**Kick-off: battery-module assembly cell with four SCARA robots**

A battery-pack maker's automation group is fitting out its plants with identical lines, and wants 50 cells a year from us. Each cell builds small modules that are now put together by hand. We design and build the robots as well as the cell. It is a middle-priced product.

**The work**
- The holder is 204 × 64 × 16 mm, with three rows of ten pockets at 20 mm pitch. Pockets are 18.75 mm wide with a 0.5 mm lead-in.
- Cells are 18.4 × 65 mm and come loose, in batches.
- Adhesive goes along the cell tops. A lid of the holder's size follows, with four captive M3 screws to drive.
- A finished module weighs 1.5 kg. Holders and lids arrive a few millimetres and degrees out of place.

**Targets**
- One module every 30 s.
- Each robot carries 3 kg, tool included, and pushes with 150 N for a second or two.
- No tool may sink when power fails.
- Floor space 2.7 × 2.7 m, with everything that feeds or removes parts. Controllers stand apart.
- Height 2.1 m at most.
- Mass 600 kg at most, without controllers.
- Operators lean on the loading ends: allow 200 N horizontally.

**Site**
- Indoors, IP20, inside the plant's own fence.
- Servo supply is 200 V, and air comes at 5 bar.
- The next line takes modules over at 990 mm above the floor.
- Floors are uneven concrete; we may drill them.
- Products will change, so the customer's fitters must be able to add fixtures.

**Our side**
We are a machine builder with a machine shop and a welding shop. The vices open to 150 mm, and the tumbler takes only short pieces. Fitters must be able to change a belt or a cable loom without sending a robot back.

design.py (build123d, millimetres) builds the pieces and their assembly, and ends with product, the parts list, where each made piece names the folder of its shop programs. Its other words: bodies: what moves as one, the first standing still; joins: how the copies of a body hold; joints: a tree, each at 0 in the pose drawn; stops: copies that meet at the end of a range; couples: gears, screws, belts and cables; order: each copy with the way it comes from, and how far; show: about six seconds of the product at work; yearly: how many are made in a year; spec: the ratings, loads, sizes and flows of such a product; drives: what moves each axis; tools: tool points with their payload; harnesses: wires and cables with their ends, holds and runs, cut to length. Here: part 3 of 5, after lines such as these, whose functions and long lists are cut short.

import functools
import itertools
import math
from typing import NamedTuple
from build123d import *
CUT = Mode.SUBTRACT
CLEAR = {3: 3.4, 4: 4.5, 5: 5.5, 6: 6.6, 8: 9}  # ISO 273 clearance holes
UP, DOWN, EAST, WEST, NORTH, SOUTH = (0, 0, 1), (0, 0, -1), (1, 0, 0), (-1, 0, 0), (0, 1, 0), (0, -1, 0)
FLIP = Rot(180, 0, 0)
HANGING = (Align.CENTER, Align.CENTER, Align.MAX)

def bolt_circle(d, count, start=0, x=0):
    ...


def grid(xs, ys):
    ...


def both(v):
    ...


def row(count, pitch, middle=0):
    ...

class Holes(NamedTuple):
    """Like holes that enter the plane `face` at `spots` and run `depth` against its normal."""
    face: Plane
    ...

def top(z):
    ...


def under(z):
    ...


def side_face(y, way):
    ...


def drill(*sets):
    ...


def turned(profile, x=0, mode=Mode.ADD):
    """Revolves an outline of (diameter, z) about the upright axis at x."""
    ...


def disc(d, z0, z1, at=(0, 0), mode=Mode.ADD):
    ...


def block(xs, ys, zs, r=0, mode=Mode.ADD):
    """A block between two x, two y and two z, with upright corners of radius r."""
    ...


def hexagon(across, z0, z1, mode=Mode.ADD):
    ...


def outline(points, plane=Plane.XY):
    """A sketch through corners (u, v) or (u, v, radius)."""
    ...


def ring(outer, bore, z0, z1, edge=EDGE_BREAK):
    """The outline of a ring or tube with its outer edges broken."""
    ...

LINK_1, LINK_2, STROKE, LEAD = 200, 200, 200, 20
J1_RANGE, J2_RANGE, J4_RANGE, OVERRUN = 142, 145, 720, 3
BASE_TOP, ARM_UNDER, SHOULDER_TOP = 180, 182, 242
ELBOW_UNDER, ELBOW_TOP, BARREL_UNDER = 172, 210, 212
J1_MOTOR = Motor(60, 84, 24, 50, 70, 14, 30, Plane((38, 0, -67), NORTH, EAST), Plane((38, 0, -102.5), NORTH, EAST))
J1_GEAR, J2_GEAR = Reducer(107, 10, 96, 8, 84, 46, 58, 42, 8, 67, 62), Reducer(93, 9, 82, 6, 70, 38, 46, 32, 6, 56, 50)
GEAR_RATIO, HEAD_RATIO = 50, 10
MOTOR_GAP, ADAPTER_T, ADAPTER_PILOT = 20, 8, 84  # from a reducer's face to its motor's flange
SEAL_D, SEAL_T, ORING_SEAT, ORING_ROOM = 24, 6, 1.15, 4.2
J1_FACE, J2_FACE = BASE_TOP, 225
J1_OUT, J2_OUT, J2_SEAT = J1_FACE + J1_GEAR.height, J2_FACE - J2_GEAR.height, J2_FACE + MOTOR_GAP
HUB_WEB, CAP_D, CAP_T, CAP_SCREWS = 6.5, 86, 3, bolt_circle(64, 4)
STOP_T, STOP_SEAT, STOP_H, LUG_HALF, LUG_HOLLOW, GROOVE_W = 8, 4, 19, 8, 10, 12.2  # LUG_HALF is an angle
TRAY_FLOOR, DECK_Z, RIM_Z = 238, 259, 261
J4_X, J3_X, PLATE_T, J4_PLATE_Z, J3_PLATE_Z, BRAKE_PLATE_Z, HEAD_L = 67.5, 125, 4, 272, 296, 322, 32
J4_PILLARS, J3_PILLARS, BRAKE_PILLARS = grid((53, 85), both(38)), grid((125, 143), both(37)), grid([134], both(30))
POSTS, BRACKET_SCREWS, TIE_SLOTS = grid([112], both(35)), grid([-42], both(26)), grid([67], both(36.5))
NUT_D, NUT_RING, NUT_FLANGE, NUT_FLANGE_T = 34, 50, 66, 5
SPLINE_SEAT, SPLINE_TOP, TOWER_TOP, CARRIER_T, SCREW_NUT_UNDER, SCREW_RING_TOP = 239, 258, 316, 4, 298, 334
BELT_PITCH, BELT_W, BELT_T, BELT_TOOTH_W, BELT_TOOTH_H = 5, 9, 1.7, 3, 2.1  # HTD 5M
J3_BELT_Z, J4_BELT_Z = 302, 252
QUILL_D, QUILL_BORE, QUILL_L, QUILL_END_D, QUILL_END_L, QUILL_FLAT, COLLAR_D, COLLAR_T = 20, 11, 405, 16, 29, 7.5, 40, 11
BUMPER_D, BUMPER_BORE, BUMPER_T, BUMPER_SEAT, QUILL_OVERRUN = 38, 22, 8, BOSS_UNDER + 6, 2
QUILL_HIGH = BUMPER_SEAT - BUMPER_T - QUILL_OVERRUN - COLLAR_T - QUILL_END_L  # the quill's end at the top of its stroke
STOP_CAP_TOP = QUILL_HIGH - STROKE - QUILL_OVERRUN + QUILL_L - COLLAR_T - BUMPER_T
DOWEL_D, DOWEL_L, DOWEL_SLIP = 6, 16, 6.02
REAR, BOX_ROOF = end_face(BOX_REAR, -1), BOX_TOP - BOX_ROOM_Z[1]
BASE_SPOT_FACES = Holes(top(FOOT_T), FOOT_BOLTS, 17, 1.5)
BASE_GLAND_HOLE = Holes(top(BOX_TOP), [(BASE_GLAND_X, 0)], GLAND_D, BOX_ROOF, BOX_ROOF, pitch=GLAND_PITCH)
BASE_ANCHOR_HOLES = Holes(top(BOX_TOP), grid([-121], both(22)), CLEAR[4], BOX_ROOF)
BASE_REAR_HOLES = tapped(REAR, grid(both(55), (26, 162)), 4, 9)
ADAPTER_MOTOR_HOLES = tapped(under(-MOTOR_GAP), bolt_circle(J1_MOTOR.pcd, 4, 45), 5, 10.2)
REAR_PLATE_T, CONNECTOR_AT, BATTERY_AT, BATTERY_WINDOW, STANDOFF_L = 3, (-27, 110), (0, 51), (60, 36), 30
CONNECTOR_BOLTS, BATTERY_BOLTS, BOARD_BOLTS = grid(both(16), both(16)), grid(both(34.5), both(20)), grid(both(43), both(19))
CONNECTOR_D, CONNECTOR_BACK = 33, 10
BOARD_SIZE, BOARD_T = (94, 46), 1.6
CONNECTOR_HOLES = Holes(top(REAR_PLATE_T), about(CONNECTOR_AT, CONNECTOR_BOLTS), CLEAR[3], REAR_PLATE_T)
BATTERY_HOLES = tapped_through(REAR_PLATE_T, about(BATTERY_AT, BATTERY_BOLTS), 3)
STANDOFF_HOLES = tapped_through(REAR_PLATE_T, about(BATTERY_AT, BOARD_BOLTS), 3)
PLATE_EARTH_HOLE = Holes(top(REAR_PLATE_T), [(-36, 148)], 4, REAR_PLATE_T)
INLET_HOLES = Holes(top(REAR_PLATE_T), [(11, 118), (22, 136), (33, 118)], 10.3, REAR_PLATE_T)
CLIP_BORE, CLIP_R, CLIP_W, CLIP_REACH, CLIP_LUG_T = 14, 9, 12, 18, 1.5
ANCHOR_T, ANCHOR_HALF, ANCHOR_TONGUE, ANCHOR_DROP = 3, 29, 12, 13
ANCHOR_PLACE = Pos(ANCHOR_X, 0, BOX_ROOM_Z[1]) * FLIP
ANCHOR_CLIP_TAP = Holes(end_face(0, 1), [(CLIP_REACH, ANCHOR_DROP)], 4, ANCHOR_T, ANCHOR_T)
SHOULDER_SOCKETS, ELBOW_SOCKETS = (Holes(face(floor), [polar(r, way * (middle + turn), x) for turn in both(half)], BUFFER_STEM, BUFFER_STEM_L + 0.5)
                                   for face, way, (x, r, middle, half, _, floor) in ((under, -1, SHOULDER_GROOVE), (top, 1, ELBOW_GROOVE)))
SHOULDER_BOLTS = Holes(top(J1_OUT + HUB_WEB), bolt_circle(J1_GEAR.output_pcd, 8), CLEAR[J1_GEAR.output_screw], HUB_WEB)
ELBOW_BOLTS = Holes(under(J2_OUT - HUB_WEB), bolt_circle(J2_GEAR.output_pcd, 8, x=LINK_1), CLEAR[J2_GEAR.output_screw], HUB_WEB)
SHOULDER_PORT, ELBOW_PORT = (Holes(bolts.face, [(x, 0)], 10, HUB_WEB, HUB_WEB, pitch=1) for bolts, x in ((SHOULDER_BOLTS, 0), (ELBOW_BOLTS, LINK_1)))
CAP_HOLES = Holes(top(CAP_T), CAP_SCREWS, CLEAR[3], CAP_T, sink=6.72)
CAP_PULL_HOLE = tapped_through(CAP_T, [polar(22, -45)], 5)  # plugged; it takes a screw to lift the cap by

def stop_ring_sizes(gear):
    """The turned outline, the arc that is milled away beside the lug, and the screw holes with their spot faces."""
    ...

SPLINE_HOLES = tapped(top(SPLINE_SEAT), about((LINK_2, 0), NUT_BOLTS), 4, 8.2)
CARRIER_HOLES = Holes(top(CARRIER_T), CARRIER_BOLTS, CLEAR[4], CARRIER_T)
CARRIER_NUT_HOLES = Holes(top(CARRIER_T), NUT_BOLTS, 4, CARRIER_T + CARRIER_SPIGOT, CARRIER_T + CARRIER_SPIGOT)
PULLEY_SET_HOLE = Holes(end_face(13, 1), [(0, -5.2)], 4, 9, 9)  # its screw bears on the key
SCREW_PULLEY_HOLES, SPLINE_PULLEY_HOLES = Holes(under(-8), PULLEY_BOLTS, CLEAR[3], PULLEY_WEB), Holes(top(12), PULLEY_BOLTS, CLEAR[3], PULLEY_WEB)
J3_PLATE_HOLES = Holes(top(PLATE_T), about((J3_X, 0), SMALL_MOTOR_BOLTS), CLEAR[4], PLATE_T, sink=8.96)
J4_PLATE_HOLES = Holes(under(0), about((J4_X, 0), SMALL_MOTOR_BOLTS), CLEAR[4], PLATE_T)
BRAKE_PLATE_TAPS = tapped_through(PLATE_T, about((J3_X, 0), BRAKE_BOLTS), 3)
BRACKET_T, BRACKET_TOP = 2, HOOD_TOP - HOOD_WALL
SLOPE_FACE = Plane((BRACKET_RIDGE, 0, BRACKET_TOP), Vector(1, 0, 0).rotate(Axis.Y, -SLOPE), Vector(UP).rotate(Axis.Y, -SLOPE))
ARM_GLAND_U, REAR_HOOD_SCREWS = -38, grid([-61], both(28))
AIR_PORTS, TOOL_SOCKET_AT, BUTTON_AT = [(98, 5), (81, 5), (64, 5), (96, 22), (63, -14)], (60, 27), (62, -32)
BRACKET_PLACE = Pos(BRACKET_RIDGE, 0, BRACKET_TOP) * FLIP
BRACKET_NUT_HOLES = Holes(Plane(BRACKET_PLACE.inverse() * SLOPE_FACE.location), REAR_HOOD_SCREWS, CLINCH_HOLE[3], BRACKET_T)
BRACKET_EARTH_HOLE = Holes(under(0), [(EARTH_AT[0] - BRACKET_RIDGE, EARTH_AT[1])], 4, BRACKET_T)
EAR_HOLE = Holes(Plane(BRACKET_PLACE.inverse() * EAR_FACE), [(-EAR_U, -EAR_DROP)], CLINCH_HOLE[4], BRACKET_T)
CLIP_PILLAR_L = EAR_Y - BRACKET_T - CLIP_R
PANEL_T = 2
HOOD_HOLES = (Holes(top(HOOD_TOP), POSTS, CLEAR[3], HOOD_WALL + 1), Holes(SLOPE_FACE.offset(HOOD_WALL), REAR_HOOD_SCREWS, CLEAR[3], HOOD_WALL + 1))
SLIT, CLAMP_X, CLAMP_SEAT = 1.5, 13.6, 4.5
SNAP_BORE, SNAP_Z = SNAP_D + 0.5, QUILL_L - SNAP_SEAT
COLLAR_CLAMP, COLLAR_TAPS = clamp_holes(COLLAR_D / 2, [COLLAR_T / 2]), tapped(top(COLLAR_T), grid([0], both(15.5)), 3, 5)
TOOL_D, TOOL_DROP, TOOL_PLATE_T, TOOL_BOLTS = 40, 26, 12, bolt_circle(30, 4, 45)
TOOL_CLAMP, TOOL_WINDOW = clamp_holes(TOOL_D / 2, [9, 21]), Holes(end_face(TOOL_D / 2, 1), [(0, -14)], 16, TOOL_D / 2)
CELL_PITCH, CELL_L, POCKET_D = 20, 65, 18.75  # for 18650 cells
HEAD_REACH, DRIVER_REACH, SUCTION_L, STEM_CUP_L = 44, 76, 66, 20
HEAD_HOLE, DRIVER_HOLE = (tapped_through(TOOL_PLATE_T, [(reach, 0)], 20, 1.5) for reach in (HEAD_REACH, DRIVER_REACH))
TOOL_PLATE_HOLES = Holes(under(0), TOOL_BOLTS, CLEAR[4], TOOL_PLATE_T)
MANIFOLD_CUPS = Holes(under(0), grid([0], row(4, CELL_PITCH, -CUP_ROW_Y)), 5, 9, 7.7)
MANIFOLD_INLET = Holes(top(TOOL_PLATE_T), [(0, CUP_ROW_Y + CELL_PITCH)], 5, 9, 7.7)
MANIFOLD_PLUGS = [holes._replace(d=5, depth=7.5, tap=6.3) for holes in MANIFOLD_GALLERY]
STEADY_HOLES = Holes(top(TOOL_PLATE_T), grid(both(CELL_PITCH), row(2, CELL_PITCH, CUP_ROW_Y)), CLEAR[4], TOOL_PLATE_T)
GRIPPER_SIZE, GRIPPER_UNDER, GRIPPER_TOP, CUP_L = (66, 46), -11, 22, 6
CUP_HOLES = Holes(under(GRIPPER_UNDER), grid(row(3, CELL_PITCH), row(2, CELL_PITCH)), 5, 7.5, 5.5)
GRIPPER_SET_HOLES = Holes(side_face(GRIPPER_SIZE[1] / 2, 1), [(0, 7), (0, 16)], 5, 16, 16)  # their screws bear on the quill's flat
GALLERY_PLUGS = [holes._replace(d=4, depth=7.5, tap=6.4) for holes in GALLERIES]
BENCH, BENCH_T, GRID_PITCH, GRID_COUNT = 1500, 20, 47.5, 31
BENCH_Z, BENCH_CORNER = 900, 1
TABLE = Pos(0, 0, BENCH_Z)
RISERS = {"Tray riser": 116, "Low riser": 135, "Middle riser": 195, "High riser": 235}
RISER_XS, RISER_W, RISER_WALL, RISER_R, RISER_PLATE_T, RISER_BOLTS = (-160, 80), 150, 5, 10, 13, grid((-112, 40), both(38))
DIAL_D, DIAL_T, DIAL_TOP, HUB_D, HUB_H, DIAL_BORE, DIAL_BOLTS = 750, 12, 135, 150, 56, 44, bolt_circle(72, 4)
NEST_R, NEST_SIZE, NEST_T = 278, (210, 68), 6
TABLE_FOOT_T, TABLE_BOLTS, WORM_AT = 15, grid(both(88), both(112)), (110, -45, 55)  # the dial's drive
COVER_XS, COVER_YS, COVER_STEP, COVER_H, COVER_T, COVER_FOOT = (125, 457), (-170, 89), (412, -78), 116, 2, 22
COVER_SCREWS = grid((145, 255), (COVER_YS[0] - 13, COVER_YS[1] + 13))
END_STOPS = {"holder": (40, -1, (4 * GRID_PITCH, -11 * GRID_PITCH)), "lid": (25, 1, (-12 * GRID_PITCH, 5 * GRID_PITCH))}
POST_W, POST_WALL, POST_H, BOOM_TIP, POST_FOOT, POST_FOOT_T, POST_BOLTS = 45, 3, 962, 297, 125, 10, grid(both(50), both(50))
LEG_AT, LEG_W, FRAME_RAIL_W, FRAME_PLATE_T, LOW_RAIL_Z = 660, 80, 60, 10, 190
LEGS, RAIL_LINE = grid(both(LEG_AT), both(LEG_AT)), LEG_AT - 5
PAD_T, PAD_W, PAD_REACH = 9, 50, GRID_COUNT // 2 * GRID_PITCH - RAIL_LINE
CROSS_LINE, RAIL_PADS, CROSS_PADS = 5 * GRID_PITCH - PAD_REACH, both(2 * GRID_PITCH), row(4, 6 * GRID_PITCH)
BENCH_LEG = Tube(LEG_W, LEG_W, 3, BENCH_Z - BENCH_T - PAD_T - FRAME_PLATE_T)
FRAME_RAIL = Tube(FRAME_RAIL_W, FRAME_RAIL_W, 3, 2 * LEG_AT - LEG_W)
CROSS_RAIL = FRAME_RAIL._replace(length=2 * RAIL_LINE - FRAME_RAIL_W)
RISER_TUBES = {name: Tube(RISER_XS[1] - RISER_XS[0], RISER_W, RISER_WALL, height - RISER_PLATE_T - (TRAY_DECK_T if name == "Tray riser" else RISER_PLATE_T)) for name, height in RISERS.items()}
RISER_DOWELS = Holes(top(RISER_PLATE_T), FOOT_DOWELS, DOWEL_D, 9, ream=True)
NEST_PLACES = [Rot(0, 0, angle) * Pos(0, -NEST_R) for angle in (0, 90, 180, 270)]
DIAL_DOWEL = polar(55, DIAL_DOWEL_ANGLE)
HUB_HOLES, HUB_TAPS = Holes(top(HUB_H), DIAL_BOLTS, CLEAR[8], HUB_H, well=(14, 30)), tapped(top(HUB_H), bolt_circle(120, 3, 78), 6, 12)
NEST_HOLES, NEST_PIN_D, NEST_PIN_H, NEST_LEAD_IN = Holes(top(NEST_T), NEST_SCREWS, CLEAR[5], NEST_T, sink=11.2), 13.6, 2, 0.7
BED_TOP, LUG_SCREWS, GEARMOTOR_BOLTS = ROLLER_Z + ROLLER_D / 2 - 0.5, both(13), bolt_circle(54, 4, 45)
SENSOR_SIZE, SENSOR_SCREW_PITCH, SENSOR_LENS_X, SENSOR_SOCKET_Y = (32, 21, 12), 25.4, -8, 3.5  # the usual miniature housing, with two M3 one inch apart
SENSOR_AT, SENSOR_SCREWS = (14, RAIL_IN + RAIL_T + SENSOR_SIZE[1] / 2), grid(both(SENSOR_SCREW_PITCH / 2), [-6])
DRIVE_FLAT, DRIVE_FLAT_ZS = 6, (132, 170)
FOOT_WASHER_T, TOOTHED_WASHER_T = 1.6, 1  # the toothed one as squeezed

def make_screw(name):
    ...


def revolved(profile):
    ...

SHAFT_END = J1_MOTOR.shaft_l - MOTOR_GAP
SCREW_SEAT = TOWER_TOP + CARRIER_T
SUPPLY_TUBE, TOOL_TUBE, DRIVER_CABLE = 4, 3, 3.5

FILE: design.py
@functools.cache
def make_slim_fitting():
    return revolved([(2.5, -3.3), (5, -3.3), (5, 0), (8, 0), (8, 14), (TOOL_TUBE, 14), (TOOL_TUBE, 4), (2.5, 4)])


GRIP_L, GRIP_HOLES = 8, bolt_circle(5.2, 3, 60)


@functools.cache
def make_tube_grip():
    with BuildPart() as grip:
        turned(ring(QUILL_BORE + 0.4, 0, 0, GRIP_L, 0.6))
        drill(Holes(top(GRIP_L), GRIP_HOLES[:2], TOOL_TUBE, GRIP_L), Holes(top(GRIP_L), GRIP_HOLES[2:], DRIVER_CABLE, GRIP_L))
    return grip.part


VALVE_H, VALVE_REAR, VALVE_TAPS = 18, 54, Holes(top(0), AIR_PORTS, 5, 7, 7)


@functools.cache
def make_valve_block():
    with BuildPart() as valves:
        extrude(outline([(VALVE_REAR, -21), (105, -21), (105, 28), (86, 28), (86, 12), (VALVE_REAR, 12)]), VALVE_H, dir=DOWN)
        drill(VALVE_TAPS)
    return valves.part


@functools.cache
def make_tool_socket():
    with BuildPart() as socket:
        hexagon(21, 0, 4)
        turned([(0, -12), (16, -12), (16, 0), (19, 0), (19, 11), (13, 11), (13, 5), (8, 5), (8, 10.5), (0, 10.5)])
    return socket.part


@functools.cache
def make_brake_button():
    return revolved([(0, -16), (10, -16), (10, 0), (14, 0), (14, 4), (11, 4), (11, 9), (9, 10), (0, 10)])


CONNECTOR_TAPS = Holes(top(0), CONNECTOR_BOLTS, 3, 7, 7)
CONNECTOR_SOCKETS = {"arm power": (-8, 14), "J1 power": (12, 14), "I/O": (0, -4), "encoders": (0, -14)}  # on its back, 12 mm between 200 V and the rest


@functools.cache
def make_robot_connector():
    """Its flange lies behind the plate; a rib parts the power sockets from those for signals."""
    with BuildPart() as connector:
        block(both(21), both(21), (-CONNECTOR_BACK, 0), 3)
        block(both(20), (3.5, 5.5), (-CONNECTOR_BACK - 4, 0))
        turned([(0, 0), (CONNECTOR_D, 0), (CONNECTOR_D, 6), (30, 6), (30, 15), (CONNECTOR_D, 15), (CONNECTOR_D, 28), (31, 29), (26, 29), (26, 19), (0, 19)])
        drill(CONNECTOR_TAPS)
    return connector.part


BATTERY_LID, BATTERY_TONGUES = (both(28), both(16.5)), (both(28.7), both(8))


@functools.cache
def make_battery_case():
    """Open to the outside; the pack lies between spring contacts."""
    with BuildPart() as case:
        block(both(39), both(24), (0, 5), 3)
        block(both(BATTERY_WINDOW[0] / 2 - 0.5), both(BATTERY_WINDOW[1] / 2 - 0.5), (-14, 0), 2)
        block(both(26), both(14.5), (-12, 5), mode=CUT)
        block(*BATTERY_LID, (2.5, 5), 2, CUT)
        block(*BATTERY_TONGUES, (2.5, 3.7), mode=CUT)
        disc(8, 2.5, 5, (0, BATTERY_LID[1][1]), CUT)  # for a fingernail
        drill(Holes(top(5), BATTERY_BOLTS, CLEAR[3], 5))
    return case.part


@functools.cache
def make_battery_lid():
    with BuildPart() as lid:
        block(*BATTERY_LID, (2.5, 5), 2)
        block(*BATTERY_TONGUES, (2.5, 3.7))
    return lid.part


@functools.cache
def make_encoder_battery():  # two lithium cells in one sleeve
    with BuildPart() as pack:
        with BuildSketch(Plane.YZ):
            with Locations((0, -4.75)):
                SlotOverall(29, 14.5)
        extrude(amount=26, both=True)
    return pack.part


# ---------------------------------------------------------------- bought: tools and the cell's drives
HEAD_PORT, DRIVER_PORT, DRIVER_L, SUCTION_STUD = (0, -22, 34), (0, -24, 34), 84, 10


@functools.cache
def make_suction_head():
    """A flat oval cup keeps the lid level and square; its tube is pushed into the top of the stud."""
    with BuildPart() as head:
        turned([(0, 6 - SUCTION_L), (12, 6 - SUCTION_L), (12, -6), (18, -6), (18, 0), (8, 0), (8, SUCTION_STUD), (0, SUCTION_STUD)])
        block(both(12), both(35), (-SUCTION_L, 7 - SUCTION_L), 11.5)
        block(both(10), both(33), (-SUCTION_L, 1 - SUCTION_L), 9.5, CUT)
        disc(TOOL_TUBE, -SUCTION_L, SUCTION_STUD, mode=CUT)
    return head.part


@functools.cache
def make_suction_cup():
    return revolved([(2, -4), (5, -4), (5, 0), (9, 0), (9, 3), (15, CUP_L + 1.2), (13, CUP_L + 1.2), (8, CUP_L - 0.5), (2, CUP_L - 0.5)])


@functools.cache
def make_stem_cup():
    return revolved([(2, -3.8), (5, -3.8), (5, 0), (9, 0), (9, STEM_CUP_L - 4), (16, STEM_CUP_L), (15, STEM_CUP_L), (8, STEM_CUP_L - 2), (2, STEM_CUP_L - 2)])


@functools.cache
def make_process_head():
    with BuildPart() as head:
        turned([(0, -34), (3, -34), (12, -20), (12, -12), (20, -12), (20, 0), (32, 0), (32, 56), (24, 58), (24, 70), (10, 70), (10, 76), (16, 76), (16, 86), (0, 86)])
        block(both(6), (HEAD_PORT[1], 0), (HEAD_PORT[2] - 6, HEAD_PORT[2] + 6))
        block((0, 34), both(8), (26, 46), 2)
    return head.part


@functools.cache
def make_screwdriver():
    with BuildPart() as driver:
        turned([(0, -DRIVER_L), (5, -DRIVER_L), (7, -62), (16, -50), (16, -12), (20, -12), (20, 0), (38, 0), (38, 87), (34, 91), (0, 91)])
        disc(8, 91, 98, (-9, 6))
        block(both(6), (DRIVER_PORT[1], 0), (DRIVER_PORT[2] - 6, DRIVER_PORT[2] + 6))
    return driver.part


TABLE_TOP = DIAL_TOP - DIAL_T
WORM = Pos(WORM_AT) * Rot(0, 90, 0) * Rot(0, 0, 90)  # the motor's flange; z points away from the table
TABLE_MOTOR_TAPS, TABLE_OUTPUT_TAPS = Holes(Plane(WORM), bolt_circle(J1_MOTOR.pcd, 4, 45), 5, 12, 12), Holes(top(TABLE_TOP), DIAL_BOLTS, 8, 16, 16)


def table_track(play):
    return [(60 + play, 30 - play), (60 + play, 84 - play), (150 + play, 84 - play), (162 + play, 92), (150 + play, 100), (140 + play, 100 + play)]


@functools.cache
def make_table_housing():
    with BuildPart() as housing:
        block(both(100), both(125), (0, TABLE_FOOT_T), 8)
        block((-100, WORM_AT[0]), both(98), (0, 108), 10)
        block(both(88), both(86), (10, 76), 6, CUT)
        turned([(0, 29.9), *table_track(0.1), (140.1, 108), (0, 108)], mode=CUT)
        disc(26, 0, DIAL_TOP + HUB_H + 14)  # the fixed, hollow centre post
        disc(13, 0, DIAL_TOP + HUB_H + 14, mode=CUT)
        drill(Holes(top(TABLE_FOOT_T), TABLE_BOLTS, CLEAR[8], TABLE_FOOT_T), Holes(Plane(WORM), [(0, 0)], 28.06, 205, well=(J1_MOTOR.pilot, 4)), TABLE_MOTOR_TAPS)
    return housing.part


@functools.cache
def make_table_output():
    with BuildPart() as output:
        turned([(30, 30), *table_track(0), (140, TABLE_TOP), (DIAL_BORE - 0.04, TABLE_TOP), (DIAL_BORE - 0.04, DIAL_TOP + 5), (DIAL_BORE - 2, DIAL_TOP + 6), (30, DIAL_TOP + 6)])
        drill(TABLE_OUTPUT_TAPS, Holes(top(TABLE_TOP), [DIAL_DOWEL], DOWEL_SLIP, DOWEL_L / 2, sink=7))
    return output.part


@functools.cache
def make_table_cam():
    """The roller cam, in the frame of the motor that drives it."""
    with BuildPart() as cam:
        turned([(14, 6), (28, 6), (28, 204.9), (0, 204.9), (0, 31), (14, 31)])
        block((0, 9.3), both(2.5), (6, 31), mode=CUT)
    return cam.part


GEARMOTOR_SOCKET = (-150, 0, 32)


@functools.cache
def make_gearmotor():
    """A worm gearmotor with a hollow output; its flange is on z = 0 and the motor lies along -x."""
    with BuildPart() as case:
        block(both(33), both(33), (0, 60), 8)
        with Locations(Pos(GEARMOTOR_SOCKET) * Rot(0, -90, 0)):
            Cylinder(28, 120, align=HANGING)
        disc(24.06, 0, 46, mode=CUT)
        disc(42.2, 21.9, 38.1, mode=CUT)
        drill(Holes(top(60), GEARMOTOR_BOLTS, CLEAR[5], 60, well=(9.5, 50)))
    return case.part


@functools.cache
def make_gearmotor_output():
    with BuildPart() as wheel:
        disc(24, 3, 45)
        disc(42, 22, 38)
        with BuildPart(mode=CUT):
            disc(14, 0, 45)
            block((DRIVE_FLAT + 0.02, 8), both(8), (0, 45), mode=CUT)
    return wheel.part


SENSOR_SOCKET = (SENSOR_SIZE[0] / 2 + 10, SENSOR_SOCKET_Y, 0)


@functools.cache
def make_part_sensor():
    """It lies on either side; its window looks toward -y, and its M8 socket points along x."""
    with BuildPart() as sensor:
        Box(*SENSOR_SIZE)
        with Locations(Pos(SENSOR_SOCKET) * Rot(0, 90, 0)):
            Cylinder(4, SENSOR_SOCKET[0], align=HANGING)
        drill(Holes(top(SENSOR_SIZE[2] / 2), SENSOR_SCREWS, 3.2, SENSOR_SIZE[2]), Holes(side_face(-SENSOR_SIZE[1] / 2, -1), [(SENSOR_LENS_X, 0)], 8, 0.5))
    return sensor.part


CAMERA_TAPS = Holes(side_face(-POST_W / 2, -1), grid(both(10), [0]), 4, 7, 7)


@functools.cache
def make_camera():
    with BuildPart() as camera:
        block(both(14.5), both(14.5), (-24, 20), 3)
        block(both(20), (-POST_W / 2, -14), both(15))
        turned([(0, -62), (22, -62), (22, -64), (28, -64), (28, -50), (30, -50), (30, -45), (27, -45), (27, -24), (13, -24), (13, 28), (0, 28)])
        drill(CAMERA_TAPS)
    return camera.part


# ---------------------------------------------------------------- the work: holders and cells
HOLDER_SIZE, HOLDER_H, HOLDER_FLOOR = (204, 64), 16, 3
FIRST_LID = END_STOPS["lid"][0] + HOLDER_SIZE[1] / 2
MODULE, MODULE_H = grid(row(10, CELL_PITCH), row(3, CELL_PITCH)), CELL_L - 1.2 + 2 * HOLDER_FLOOR
# Four pillars rise between the cells into sockets of the lid. A lid comes with captive screws, so that none has to be fed: each has been run through a short thread, and hangs in it by its waist.
# When the lid is laid on, the screw's own thread rises into a plain relief that is two pitches longer, so it is never in two threads at once
MODULE_SCREWS, PILLAR_D, MODULE_SCREW_L, WAIST_L, LID_WELL, LID_THREAD = grid(both(4 * CELL_PITCH), both(CELL_PITCH / 2)), 7, 12, 7.5, 2, 2
LID_WEB = LID_WELL + WAIST_L
PILLAR_TAPS = Holes(top(MODULE_H - LID_WEB), MODULE_SCREWS, 3, 10, 10)
LID_WELLS = Holes(under(0), MODULE_SCREWS, 6.5, LID_WELL)
LID_TAPS = Holes(under(LID_WELL), MODULE_SCREWS, 3, LID_THREAD, LID_THREAD)
LID_RELIEFS = Holes(top(LID_WEB), MODULE_SCREWS, CLEAR[3], WAIST_L - LID_THREAD)
LID_SOCKETS = Holes(top(HOLDER_H), MODULE_SCREWS, PILLAR_D + 0.5, HOLDER_H - LID_WEB)


@functools.cache
def cell_grid():
    """The four middle pockets have a closed floor, for the suction cups."""
    with BuildPart() as pockets:
        block(both(HOLDER_SIZE[0] / 2), both(HOLDER_SIZE[1] / 2), (0, HOLDER_H), 2)
        drill(Holes(top(HOLDER_H), MODULE, POCKET_D, HOLDER_H - HOLDER_FLOOR, sink=POCKET_D + 1), Holes(top(HOLDER_H), MODULE, 8, HOLDER_H - 1.5),
              Holes(top(HOLDER_H), [(x, y) for x, y in MODULE if y or abs(x) > 2 * CELL_PITCH], 14, HOLDER_H))
    return pockets.part


@functools.cache
def make_holder():
    with BuildPart() as holder:
        add(cell_grid())
        for at in MODULE_SCREWS:
            disc(PILLAR_D, HOLDER_H, MODULE_H - LID_WEB, at)
        chamfer(holder.edges().group_by(Axis.Z)[-1], 0.8)
        drill(PILLAR_TAPS)
    return holder.part


@functools.cache
def make_lid():
    with BuildPart() as lid:
        add(cell_grid())
        drill(LID_WELLS, LID_TAPS, LID_RELIEFS, LID_SOCKETS)
    return lid.part


@functools.cache
def make_module_screw():
    plain = make_screw(f"Button screw M3x{MODULE_SCREW_L}")
    with BuildPart() as screw:
        add(plain)
        turned(ring(4, 2.2, -WAIST_L, 0), mode=CUT)
    return screw.part


@functools.cache
def make_lid_with_screws():
    """A lid as it is delivered."""
    lid, screw = make_lid(), make_module_screw()
    with BuildPart() as delivered:
        add(lid)
        with Locations(*LID_TAPS.seats()):
            add(screw)
    return delivered.part


@functools.cache
def make_cell():
    return revolved([(0, 0), (18.4, 0), (18.4, CELL_L - 2), (16.8, CELL_L - 1.2), (6.6, CELL_L - 1.2), (6.6, CELL_L), (0, CELL_L)])


# ---------------------------------------------------------------- where each copy goes, and in what order
PLACES, BODIES = {}, {"frame": []}
JOINS, JOINTS, COUPLES, DRIVES, STOPS, TOOLS, HARNESSES = [], [], [], [], [], [], []


def point(at, *p):
    return [round(v, 3) for v in (at * Pos(*p)).position]


def heading(at, way=UP):
    return [round(v, 5) for v in (at * Pos(*way)).position - at.position]


def fit(piece, at, body):
    """Places a copy on a body, and gives its name."""
    PLACES.setdefault(piece, []).append(at)
    BODIES.setdefault(body, []).append(copy := f"{piece}-{len(PLACES[piece])}")
    return copy


class Stage:
    """A sub-assembly and its steps. A copy comes from `way`, in its own frame."""

    def __init__(self, name, body):
        self.name, self.body, self.steps = name, body, []

    def step(self, copies, way, travel):
        self.steps.append({"put": copies, "from": way, "travel": travel} if self.steps else {"put": copies})
        return copies

    def put(self, piece, at, way=UP, travel=60, body=None):
        return self.each(piece, [at], way, travel, body)[0]

    def each(self, piece, places, way=UP, travel=60, body=None):
        return self.step([fit(piece, at, body or self.body) for at in places], heading(places[0], way), travel)

    def unit(self, parts, way=UP, travel=60):
        """The parts (piece, place, body) of a bought unit go in together."""
        return self.step([fit(*part) for part in parts], heading(parts[0][1], way), travel)

    def screws(self, name, frame, holes, lift=0, body=None):
        return self.each(name, [frame * seat for seat in holes.seats(lift)], UP, int(name.split("x")[1]) + 2, body)

    def take(self, other, way=UP, travel=100):
        self.steps += [{"group": other.name, "steps": other.steps}, {"put": ["@" + other.name], "from": list(way), "travel": travel}]

    def belt(self, piece, at):
        """A flat belt is led round its rollers open, and spliced there."""
        self.steps.append({"put": [copy := fit(piece, at, self.body)], "in_place": "wound"})
        return copy


def join(how, copies, *others):
    JOINS.extend([a, b, how] for a in ([copies] if isinstance(copies, str) else copies) for b in others)


def clinch_nuts(stage, sheet, frame, holes, thread):
    join("press", stage.each(f"Clinch nut M{thread}", [frame * seat * FLIP for seat in holes.seats(-holes.depth)], travel=5), sheet)


def earth_stud(stage, sheet, frame, hole):
    """Clinched in, flush outside; a toothed washer and a nut hold the lug on bare metal."""
    outside, inside = (frame * hole.seats(lift)[0] * FLIP for lift in (0, -hole.depth))
    join("press", stage.put("Earth stud", outside, DOWN, 15), sheet)
    stage.put("Earth washer", inside, travel=10)
    stage.put("Earth nut", inside * Pos(0, 0, TOOTHED_WASHER_T), travel=10)


def hinge(name, on, at, **more):
    JOINTS.append({"name": name, "type": "hinge", "on": on, "moves": name, "at": point(at, 0, 0, 0), "axis": heading(at), **more})


def servo(axis, at, fixed, turning):
    return [(f"{axis} motor", at, fixed), (f"{axis} rotor", at, turning), (f"{axis} encoder", at, fixed)]


def strain_wave_drive(stage, side, axis, gear, face, turn, fixed, output):
    """Seal, motor, O-ring and reducer on the two sides of a housing; `face` is the reducer's seat."""
    rotor, flange = f"{side} {axis} rotor", face * Pos(0, 0, -MOTOR_GAP) * Rot(0, 0, turn)
    housing = stage.steps[0]["put"][0]
    join("press", stage.put("Shaft seal", flange * Pos(0, 0, 3.5), DOWN), housing)
    motor = stage.unit(servo(axis, flange, fixed, rotor), DOWN, 90)
    stage.screws("Screw M5x16", flange, ADAPTER_MOTOR_HOLES._replace(face=under(-7)))
    stage.put(f"O-ring {gear.pilot}", face * Pos(0, 0, -ORING_SEAT / 2))
    reducer = stage.unit([(f"{axis} circular spline", face, fixed), (f"{axis} crossed-roller bearing", face, fixed),
                          (f"{axis} flexspline", output[0], output[1]), (f"{axis} wave generator", face * Rot(0, 0, turn), rotor)])
    stage.put("Screw M4x12", face * Pos(0, 0, SHAFT_END + 3), body=rotor)
    hinge(rotor, fixed, flange, axis=UP)
    COUPLES.append({"follows": rotor, "drive": f"{side} {axis}", "ratio": -GEAR_RATIO * heading(face)[2], "between": [reducer[3], reducer[2]], "unit": True})
    return motor


def bolt_reducer(stage, face, gear, stop, screw):
    """The flange screws pass through the stop ring."""
    stage.put(stop, at := face * Pos(0, 0, gear.flange_t))
    stage.screws(screw, at, stop_ring_sizes(gear)[2], STOP_SEAT - STOP_T)


def key_pulley(stage, piece, at, way, body):
    pulley = stage.put(piece, at, way, body=body)
    stage.put("Set screw M4x6", at * PULLEY_SET_HOLE.seats(-0.8)[0], travel=12, body=body)
    return pulley


def clamp_screws(stage, at, clamp, body=None):
    stage.screws("Screw M4x12", at, clamp[1], CLAMP_SEAT, body)


def fit_upper_collar(stage, at, quill, body):
    """The collar is slid down past the groove, the snap ring is sprung in, and the collar is drawn up over it and clamped."""
    join("clamp", collar := stage.put("Quill collar", seat := at * Pos(0, 0, QUILL_L - COLLAR_T), travel=15, body=body), quill)
    join("snap", stage.put("Snap ring", at * Pos(0, 0, SNAP_Z), travel=10, body=body), quill)
    clamp_screws(stage, seat, COLLAR_CLAMP, body)
    return collar


def clamp_collar(stage, name, at, quill, body, travel):
    """A collar goes on over the quill's lower end."""
    stop = Stage(name, body)
    join("clamp", collar := stop.put("Quill collar", at), quill)
    clamp_screws(stop, at, COLLAR_CLAMP)
    stage.take(stop, DOWN, travel)
    return collar


def build_outer_arm(station, stroke):
    """The outer arm with its three drives and the quill."""
    side, (_, inner, arm, quill_at) = station.name, station.links()
    body, roll, slide, nut, head, j3_rotor, j4_rotor = (f"{side} {name}" for name in ("J2", "J4", "J3", "screw nut", "J4 gearhead", "J3 rotor", "J4 rotor"))
    stage = Stage(f"{side} outer arm", body)
    chassis = stage.put("Outer arm", arm)
    face = arm * Pos(0, 0, J2_FACE) * FLIP
    j2 = strain_wave_drive(stage, side, "J2", J2_GEAR, face, -90, body, (inner * Pos(LINK_1, 0, J2_FACE) * FLIP, f"{side} J1"))
    bolt_reducer(stage, face, J2_GEAR, "J2 stop ring", "Screw M5x25")

    spline_at, screw_at, rolled = arm * Pos(LINK_2, 0, SPLINE_SEAT), arm * Pos(LINK_2, 0, SCREW_SEAT), quill_at * Pos(0, 0, -station.quill)
    # The spline nut's balls are caged, so it is drawn off the quill's lower end and bolted in first. The screw nut never leaves the quill.
    stage.unit([("Spline nut bearing", spline_at, body), ("Spline nut", rolled * Pos(0, 0, SPLINE_SEAT), roll)], travel=130)
    stage.screws("Screw M4x12", arm, SPLINE_HOLES, NUT_FLANGE_T)
    wheel_at = rolled * Pos(0, 0, J4_BELT_Z - 1)
    spline_pulley = stage.put("Spline pulley", wheel_at, travel=80, body=roll)
    stage.screws("Screw M3x10", wheel_at, SPLINE_PULLEY_HOLES, body=roll)
    # Each belt is laid on its driven pulley first. The other pulley enters it with its plain end, and that motor's plate is then drawn back in its slots.
    j4_belt = stage.put("J4 belt", arm * Pos(J4_X, 0, J4_BELT_Z), travel=80)

    j4_drive, head_at = Stage(f"{side} J4 drive", body), arm * Pos(J4_X, 0, J4_PLATE_Z + PLATE_T) * Rot(0, 180, 0)
    j4_drive.put("J4 motor plate", arm * Pos(0, 0, J4_PLATE_Z))
    j4 = j4_drive.unit([*servo("J4", head_at * Pos(0, 0, -HEAD_L), body, j4_rotor), ("J4 gearhead", head_at, body), ("J4 planet carrier", head_at, head)], DOWN)
    j4_drive.screws("Screw M4x12", arm * Pos(0, 0, J4_PLATE_Z), J4_PLATE_HOLES)
    j4_pulley = key_pulley(j4_drive, "Gearhead pulley", arm * Pos(J4_X, 0, J4_BELT_Z + BELT_W + 1) * Rot(0, 180, 0), UP, head)
    stage.each("J4 pillar", [arm * Pos(*spot, DECK_Z) for spot in J4_PILLARS])
    stage.take(j4_drive)
    stage.each("Screw M4x25", [arm * Pos(*spot, J4_PLATE_Z + PLATE_T) for spot in J4_PILLARS])

    j3_drive, plate_at, brake_plate_at = Stage(f"{side} J3 drive", body), arm * Pos(0, 0, J3_PLATE_Z), arm * Pos(0, 0, BRAKE_PLATE_Z)
    shaft = arm * Pos(J3_X, 0) * Rot(0, 0, -90)
    j3_drive.put("J3 motor plate", plate_at)
    j3 = j3_drive.unit(servo("J3", shaft * Pos(0, 0, J3_PLATE_Z), body, j3_rotor), DOWN)
    j3_drive.screws("Sunk screw M4x12", plate_at, J3_PLATE_HOLES)
    stage.each("J3 pillar", [arm * Pos(*spot, DECK_Z) for spot in J3_PILLARS])
    stage.take(j3_drive, travel=140)
    stage.each("Screw M4x50", [plate_at * Pos(*spot, PLATE_T) for spot in J3_PILLARS])

    carrier, carrier_at, wheel_at = Stage(f"{side} quill with screw nut", body), arm * Pos(LINK_2, 0, TOWER_TOP), arm * Pos(LINK_2, 0, J3_BELT_Z - 1)
    quill, screw_ring, screw_nut = carrier.unit([("Quill", quill_at, slide), ("Screw nut bearing", screw_at, body), ("Screw nut", screw_at, nut)])
    carrier.put("Nut carrier", carrier_at, DOWN, QUILL_L)
    carrier.screws("Screw M4x12", carrier_at, CARRIER_NUT_HOLES, NUT_FLANGE_T)
    join("press", cap := carrier.put("Stop cap", arm * Pos(LINK_2, 0, SCREW_RING_TOP), travel=QUILL_L), screw_ring)
    join("glue", upper_bumper := carrier.put("Quill bumper", arm * Pos(LINK_2, 0, STOP_CAP_TOP), travel=QUILL_L), cap)
    upper_collar = fit_upper_collar(carrier, quill_at, quill, slide)
    join("press", carrier.put("Quill bush", quill_at * Pos(0, 0, QUILL_L), travel=20, body=slide), quill)
    wheel = Stage(f"{side} screw pulley and belt", body)
    screw_pulley = wheel.put("Screw pulley", wheel_at, body=nut)
    j3_belt = wheel.put("J3 belt", arm * Pos(J3_X, 0, J3_BELT_Z), travel=15)
    carrier.take(wheel, DOWN, QUILL_L)
    carrier.screws("Screw M3x10", wheel_at, SCREW_PULLEY_HOLES, body=nut)
    stage.take(carrier, travel=QUILL_L)  # the grooves slide into the spline nut, mark to mark; for a change of belts this group lifts out again
    stage.screws("Button screw M4x16", carrier_at, CARRIER_HOLES)
    j3_pulley = key_pulley(stage, "Motor pulley", shaft * Pos(0, 0, J3_BELT_Z + BELT_W + 1) * FLIP, DOWN, j3_rotor)
    stage.each("Brake pillar", [plate_at * Pos(*spot, PLATE_T) for spot in BRAKE_PILLARS])
    stage.put("Brake plate", brake_plate_at)
    stage.each("Screw M4x35", [brake_plate_at * Pos(*spot, PLATE_T) for spot in BRAKE_PILLARS])
    stage.unit([("J3 brake", brake_plate_at * Pos(J3_X, 0, PLATE_T), body), ("J3 brake disc", shaft * Pos(0, 0, BRAKE_PLATE_Z + PLATE_T), j3_rotor)])
    stage.screws("Screw M3x25", brake_plate_at, BRAKE_PLATE_TAPS, 20)

    join("glue", lower_bumper := stage.put("Quill bumper", arm * Pos(LINK_2, 0, BUMPER_SEAT) * FLIP, travel=15), chassis)
    lower_collar = clamp_collar(stage, f"{side} lower collar", quill_at * Pos(0, 0, QUILL_END_L), quill, slide, 60)
    STOPS.extend([{"joint": slide, "at": stroke[0], "between": [upper_collar, upper_bumper]}, {"joint": slide, "at": stroke[1], "between": [lower_collar, lower_bumper]}])

    hinge(head, body, head_at, axis=UP)
    hinge(j4_rotor, body, head_at * Pos(0, 0, -HEAD_L), axis=UP)
    hinge(j3_rotor, body, shaft * Pos(0, 0, J3_PLATE_Z))
    hinge(nut, body, screw_at)
    # Rolling the quill would feed it 20 mm a turn, so the controller turns J3 motor and screw nut along with J4, degree for degree.
    COUPLES.extend([{"follows": head, "drive": roll, "between": [j4_pulley, spline_pulley], "belt": j4_belt},
                    {"follows": j4_rotor, "drive": head, "ratio": HEAD_RATIO, "between": [j4[1], j4[4]], "unit": True},
                    {"follows": nut, "drive": slide, "ratio": -360 / LEAD, "between": [screw_nut, quill], "unit": True},
                    {"follows": j3_rotor, "drive": nut, "between": [j3_pulley, screw_pulley], "belt": j3_belt}])
    # At full speed the J4 motor runs at 5940 rpm, and the J3 motor at 5400, or 5900 with J4.
    DRIVES.extend([{"joint": body, "by": j2[:2], "rated": 22, "peak": 55, "speed": 780},
                   {"joint": slide, "by": j3[:2], "rated": 75, "peak": 225, "speed": 1800, "brake": True, "with": roll},
                   {"joint": roll, "by": j4[:2], "rated": 2.5, "peak": 7.5, "speed": 3000}])
    return stage, quill


def build_panel(station):
    """The conduit bracket with the tool panel, its fittings and the strain relief."""
    arm = station.links()[2]
    stage, above, below = Stage(f"{station.name} panel", f"{station.name} J2"), arm * Pos(0, 0, BRACKET_TOP + PANEL_T), arm * Pos(0, 0, BRACKET_TOP - BRACKET_T)
    bracket = stage.put("Conduit bracket", arm * BRACKET_PLACE)
    clinch_nuts(stage, bracket, arm * BRACKET_PLACE, BRACKET_NUT_HOLES, 3)
    clinch_nuts(stage, bracket, arm * BRACKET_PLACE, EAR_HOLE, 4)
    earth_stud(stage, bracket, arm * BRACKET_PLACE, BRACKET_EARTH_HOLE)
    stage.put("Tool panel", arm * Pos(0, 0, BRACKET_TOP))
    for piece, spot in (("Tool socket", TOOL_SOCKET_AT), ("Brake button", BUTTON_AT)):
        stage.put(piece, above * Pos(spot))
        stage.put(piece + " nut", below * Pos(spot) * FLIP, travel=20)
    stage.put("Valve block", below, DOWN, 30)
    stage.each("Air fitting", [above * Pos(spot) for spot in AIR_PORTS])
    gland = arm * SLOPE_FACE.location * Pos(ARM_GLAND_U, 0)
    stage.put("Strain relief", gland)
    stage.put("Gland nut", gland * Pos(0, 0, -BRACKET_T) * FLIP, travel=15)
    return stage

def build_connector_plate(station):
    plate = station.links()[0] * REAR.location
    stage, outside = Stage(f"{station.name} connector plate", "frame"), plate * Pos(0, 0, REAR_PLATE_T)
    earth_stud(stage, stage.put("Connector plate", plate), plate, PLATE_EARTH_HOLE)
    stage.put("Robot connector", plate * Pos(CONNECTOR_AT), DOWN)
    stage.screws("Button screw M3x8", plate, CONNECTOR_HOLES)
    stage.each("Air inlet", [plate * seat for seat in INLET_HOLES.seats()])
    stage.each("Air inlet nut", [plate * Pos(spot) * FLIP for spot in INLET_HOLES.spots], travel=15)
    stage.unit([(piece, outside * Pos(BATTERY_AT), "frame") for piece in ("Battery case", "Encoder battery", "Battery lid")])
    stage.screws("Button screw M3x8", plate, BATTERY_HOLES, 5)
    stage.each("Standoff", [plate * Pos(spot) * FLIP for spot in STANDOFF_HOLES.spots])
    board = plate * Pos(*BATTERY_AT, -STANDOFF_L) * Rot(0, 180, 0)
    stage.put("Encoder board", board)
    stage.each("Button screw M3x8", [board * Pos(*spot, BOARD_T) for spot in BOARD_BOLTS])
    return stage


def cap_joint(stage, at, port, body):
    stage.put("Grease plug", port, travel=10, body=body)
    stage.put("Joint cap", at, travel=20, body=body)
    stage.screws("Sunk screw M3x8", at, CAP_HOLES, body=body)
    stage.screws("Set screw M5x3", at, CAP_PULL_HOLE, body=body)


def clamp_loom(robot, base, arm, body):
    """Each clip is opened, laid round the loom, and drawn shut by its screw."""
    ear = arm * BRACKET_PLACE * EAR_HOLE.seats()[0]
    robot.put("Clip pillar", ear, travel=100, body=body)
    robot.put("Loom clip", ear * Pos(0, 0, CLIP_PILLAR_L), body=body)
    robot.put("Screw M4x40", ear * Pos(0, 0, CLIP_PILLAR_L + CLIP_LUG_T), body=body)
    lug = base * ANCHOR_PLACE * ANCHOR_CLIP_TAP.seats(-ANCHOR_T - CLIP_LUG_T)[0]
    robot.put("Loom clip", lug * Rot(0, 0, 180), DOWN)
    robot.put("Screw M4x10", lug * FLIP)


def build_robot(station):
    side, (base, inner, arm, quill_at) = station.name, station.links()
    j1, j2, j3, j4 = (f"{side} J{k}" for k in (1, 2, 3, 4))
    stroke = [QUILL_HIGH - STROKE - QUILL_OVERRUN - station.quill, QUILL_HIGH + QUILL_OVERRUN - station.quill]  # from bumper to bumper
    # The other ranges are the controller's, and the buffers of J1 and J2 meet 3 degrees beyond. It also keeps the tools off dial, belts and bases.
    lifted = {j3: stroke[1] - QUILL_OVERRUN}  # the tool leaves the work before anything turns
    hinge(j1, "frame", base * Pos(0, 0, J1_OUT), range=[v - station.j1 for v in both(J1_RANGE)], after=lifted)
    hinge(j2, j1, arm * Pos(0, 0, J2_OUT), range=[v - station.j2 for v in both(J2_RANGE)], after=lifted | {j1: -station.j1})  # folded behind the base, the arm would meet the conduit
    hinge(j4, j2, arm * Pos(LINK_2, 0, SPLINE_SEAT), range=both(J4_RANGE), after=lifted)
    hinge(j3, j4, arm * Pos(LINK_2, 0, SPLINE_SEAT), type="slide", range=stroke)

    robot, drive, face = Stage(f"{side} robot", "frame"), Stage(f"{side} J1 drive", "frame"), base * Pos(0, 0, J1_FACE)
    robot.put("Base", base)
    drive.put("Motor adapter", face)
    motor = strain_wave_drive(drive, side, "J1", J1_GEAR, face, 180, "frame", (inner * Pos(0, 0, J1_FACE), j1))
    DRIVES.append({"joint": j1, "by": motor[:2], "rated": 39, "peak": 98, "speed": 720})  # the reducer's limits; the motor gives 1.27 N m x 50 x 0.7
    # The reducer is packed with grease. Its input reaches 6000 rpm for 0.3 s at most, and averages about 1500 in a cycle.
    robot.take(drive, travel=140)
    bolt_reducer(robot, face * Rot(0, 0, 180), J1_GEAR, "J1 stop ring", "Screw M5x35")
    robot.put("O-ring 18", inner * Pos(0, 0, J1_OUT + ORING_SEAT / 2), body=j1)
    link = Stage(f"{side} inner arm", j1)
    casting = link.put("Inner arm", inner)
    for sockets in (SHOULDER_SOCKETS, ELBOW_SOCKETS):
        join("glue", link.each("Stop buffer", [inner * seat for seat in sockets.seats()], travel=40), casting)
    robot.take(link)
    robot.screws("Low screw M8x16", inner, SHOULDER_BOLTS, body=j1)
    cap_joint(robot, inner * Pos(0, 0, SHOULDER_TOP - CAP_T), inner * SHOULDER_PORT.seats(2.5)[0], j1)

    outer, quill = build_outer_arm(station, stroke)
    robot.put("O-ring 18", inner * Pos(LINK_1, 0, J2_OUT - ORING_SEAT / 2), body=j1)
    robot.take(outer, travel=280)
    robot.screws("Low screw M6x16", inner, ELBOW_BOLTS, body=j1)
    cap_joint(robot, inner * Pos(LINK_1, 0, ELBOW_UNDER + CAP_T) * FLIP, inner * ELBOW_PORT.seats(2.5)[0], j1)

    robot.each("Stud M4x16", [arm * Pos(*spot, DECK_Z + 8) for spot in POSTS], body=j2)
    robot.each("Panel post", [arm * Pos(*spot, DECK_Z) for spot in POSTS], body=j2)
    robot.take(build_panel(station), travel=150)
    robot.each("Screw M4x10", [arm * Pos(*spot, DECK_Z + BRACKET_T) for spot in BRACKET_SCREWS], travel=15, body=j2)
    robot.put("Loom anchor", base * ANCHOR_PLACE, WEST)
    robot.screws("Button screw M4x16", base, BASE_ANCHOR_HOLES)
    robot.put("Strain relief", base * BASE_GLAND_HOLE.seats()[0])
    clamp_loom(robot, base, arm, j2)
    robot.take(build_connector_plate(station), heading(base, WEST))
    robot.screws("Button screw M4x10", base, BASE_REAR_HOLES, REAR_PLATE_T)
    robot.put("Hood", arm, travel=300, body=j2)
    robot.screws("Screw M3x10", arm, HOOD_HOLES[0], body=j2)
    robot.screws("Screw M3x6", arm, HOOD_HOLES[1], body=j2)
    fit_tool(robot, station, quill)
    return robot


def bolt_down(cell, base):
    """The foot screws come in from the sides, under the inner arm."""
    for piece, lift in (("Foot washer", 0), ("Screw M8x25", FOOT_WASHER_T)):
        for seat in BASE_SPOT_FACES.seats(lift - BASE_SPOT_FACES.depth):
            cell.steps.append({"put": [fit(piece, base * seat, "frame")], "path": [(0, 0, 30), heading(base, (0, seat.position.Y, 0))]})


def fit_tool(robot, station, quill):
    at, body = station.links()[3], f"{station.name} J3"
    tool = Stage(f"{station.name} tool", body)
    TOOLS.append({"on": quill, "at": point(at, 0, 0, 0), "payload_kg": 3})
    if station.name == "right":
        tool.put("Cell gripper", at)
        for plugs in GALLERY_PLUGS:
            tool.screws("Set screw M4x5", at, plugs)
        tool.each("Suction cup", [at * seat for seat in CUP_HOLES.seats()])
        tool.put("Slim fitting", at, travel=30)
        robot.take(tool, DOWN, 40)
        robot.screws("Set screw M5x12", at, GRIPPER_SET_HOLES, -3.5, body)
        return
    join("press", robot.put("Tube grip", at, DOWN, 15, body), quill)
    join("clamp", tool.put("Tool adapter", at), quill)
    clamp_screws(tool, at, TOOL_CLAMP)
    plate = at * Pos(0, 0, -TOOL_DROP - TOOL_PLATE_T)
    tool.put({"front": "Gripper plate", "rear": "Head plate", "left": "Driver plate"}[station.name], plate, DOWN)
    tool.screws("Screw M4x20", plate, TOOL_PLATE_HOLES)
    if station.name == "rear":
        tool.put("Process head", plate * HEAD_HOLE.seats()[0])
    elif station.name == "front":
        for plug in MANIFOLD_PLUGS:
            tool.screws("Set screw M5x5", plate, plug)
        tool.each("Stem cup", [plate * seat for seat in MANIFOLD_CUPS.seats()])
        tool.each("Steady", [plate * Pos(spot) for spot in STEADY_HOLES.spots], DOWN, 25)
        tool.screws("Screw M4x20", plate, STEADY_HOLES)
        tool.put("Tool fitting", plate * MANIFOLD_INLET.seats()[0], travel=10)
    else:
        tool.put("Suction head", plate, DOWN)
        tool.put("Screwdriver", plate * DRIVER_HOLE.seats()[0], travel=100)
    robot.take(tool, DOWN, 35)


ALONG_X, ALONG_Y = Rot(0, 90, 0), Rot(-90, 0, 0)


def build_frame():
    """Arc welded; then caps and pads are faced in one set-up and drilled through one template, and the rest is powder coated."""
    frame, legs, line, half = Stage("bench frame", "frame"), {}, RAIL_LINE, FRAME_RAIL.length / 2
    heights, rails = (LOW_RAIL_Z, BENCH_Z - BENCH_T - PAD_T - FRAME_RAIL_W / 2), {}

    def leg(x, y, way):
        legs[x, y] = frame.put("Bench leg", Pos(x * LEG_AT, y * LEG_AT, FRAME_PLATE_T), way)

    leg(-1, -1, UP)
    rails["x", -1] = frame.each("Frame rail", [Pos(-half, -line, z) * ALONG_X for z in heights])
    leg(1, -1, EAST)
    for x in both(1):
        rails["y", x] = frame.each("Frame rail", [Pos(x * line, -half, z) * ALONG_Y for z in heights])
        leg(x, 1, NORTH)
    rails["x", 1] = frame.each("Frame rail", [Pos(-half, line, z) * ALONG_X for z in heights], NORTH, 100)
    cross = frame.each("Cross rail", [Pos(-CROSS_RAIL.length / 2, y, heights[1]) * ALONG_X for y in both(CROSS_LINE)], WEST, 100)
    join("weld", cross, rails["y", -1][1], rails["y", 1][1])
    for (x, y), copy in legs.items():
        cap = frame.put("Leg cap", Pos(x * LEG_AT, y * LEG_AT, FRAME_PLATE_T + BENCH_LEG.length))
        foot = frame.put("Floor plate", Pos(x * LEG_AT, y * LEG_AT) * Rot(0, 0, 90 - 90 * y), DOWN)
        join("weld", [*rails["x", y], *rails["y", x], cap, foot], copy)
    bearers = [(rails[side][1], turn, line, RAIL_PADS) for side, turn in ((("y", 1), 0), (("x", 1), 90), (("y", -1), 180), (("x", -1), -90))]
    for rail, turn, out, places in bearers + [(rail, turn, CROSS_LINE, CROSS_PADS) for rail, turn in zip(cross, both(90))]:
        join("weld", frame.each("Frame pad", [TABLE * Rot(0, 0, turn) * Pos(out, along, -BENCH_T - PAD_T) for along in places]), rail)
    return frame


def fit_dowels(stage, plate, at):
    for piece, seat in zip(("Dowel", "Diamond pin"), RISER_DOWELS.seats(0.5 - RISER_DOWELS.depth)):
        join("press", stage.put(piece, at * seat, travel=15), plate)


def fit_riser(cell, name, tube, at, deck=None):
    """A robot's riser ends in a second plate, the tray's in its deck."""
    riser, floor_at, lift = Stage(f"{name} riser", "frame"), at * Pos(0, 0, RISER_PLATE_T) * FLIP, Pos(0, 0, RISER_PLATE_T + RISER_TUBES[tube].length)
    floor = riser.put("Riser plate", floor_at)
    wall = riser.put(tube, at * Pos(sum(RISER_XS) / 2, 0, RISER_PLATE_T))
    head = riser.put("Tray deck", deck * lift) if deck else riser.put("Riser plate", at * lift)
    join("weld", wall, floor, head)
    fit_dowels(riser, floor, floor_at)
    if not deck:
        fit_dowels(riser, head, at * lift)
    cell.take(riser)
    cell.each("Screw M8x30", [at * Pos(*spot, -BENCH_T) * FLIP for spot in RISER_BOLTS])
    return at * Pos(0, 0, RISERS[tube])


def fit_dial(cell):
    drive, flange = Stage("dial drive", "frame"), TABLE * WORM * FLIP
    table = drive.unit([("Dial gear housing", TABLE, "frame"), ("Dial gear output", TABLE, "dial"), ("Dial roller cam", flange, "dial rotor")])
    motor = drive.unit(servo("Dial", flange, "frame", "dial rotor"), DOWN)
    drive.screws("Screw M5x16", TABLE, TABLE_MOTOR_TAPS, 7)
    cell.take(drive)
    cell.each("Screw M8x30", [TABLE * Pos(*spot, TABLE_FOOT_T) for spot in TABLE_BOLTS])
    wire_dial(cell)
    cell.put("Motor cover", TABLE * Pos(0, 0, COVER_H) * FLIP, DOWN, 250)
    cell.each("Button screw M8x16", [TABLE * Pos(*spot, COVER_T) for spot in COVER_SCREWS])
    at = TABLE * Pos(0, 0, TABLE_TOP)
    # The flange is ordered with a 6 F7 hole. The dowel slips in, so that no press loads the table's bearing, and the dial shuts it in; the four screws carry the torque.
    cell.put("Dowel", at * Pos(*DIAL_DOWEL, -DOWEL_L / 2), body="dial")
    cell.put("Dial", at, travel=130, body="dial")
    cell.put("Dial hub", at * Pos(0, 0, DIAL_T), travel=100, body="dial")
    cell.screws("Screw M8x50", at * Pos(0, 0, DIAL_T), HUB_HOLES, -HUB_HOLES.well[1], "dial")
    nests = [at * place * Pos(0, 0, DIAL_T) for place in NEST_PLACES]
    copies = cell.each("Nest", nests, body="dial")
    cell.each("Sunk screw M5x16", [nest * seat for nest in nests for seat in NEST_HOLES.seats()], body="dial")
    hinge("dial", "frame", at)
    hinge("dial rotor", "frame", flange)
    COUPLES.append({"follows": "dial rotor", "drive": "dial", "ratio": GEAR_RATIO, "between": [table[2], table[1]], "unit": True})
    DRIVES.append({"joint": "dial", "by": motor[:2], "rated": 40, "peak": 110, "speed": 180})
    return [(copy, nest * Pos(0, 0, NEST_T)) for copy, nest in zip(copies, nests)]


def fit_bearing(stage, at, way, shaft, seat, inner_body, outer_body):
    inner, outer = stage.unit([("Bearing inner ring", at, inner_body), ("Bearing outer ring", at, outer_body)], way, 80)
    join("press", inner, shaft)
    join("press", outer, seat)
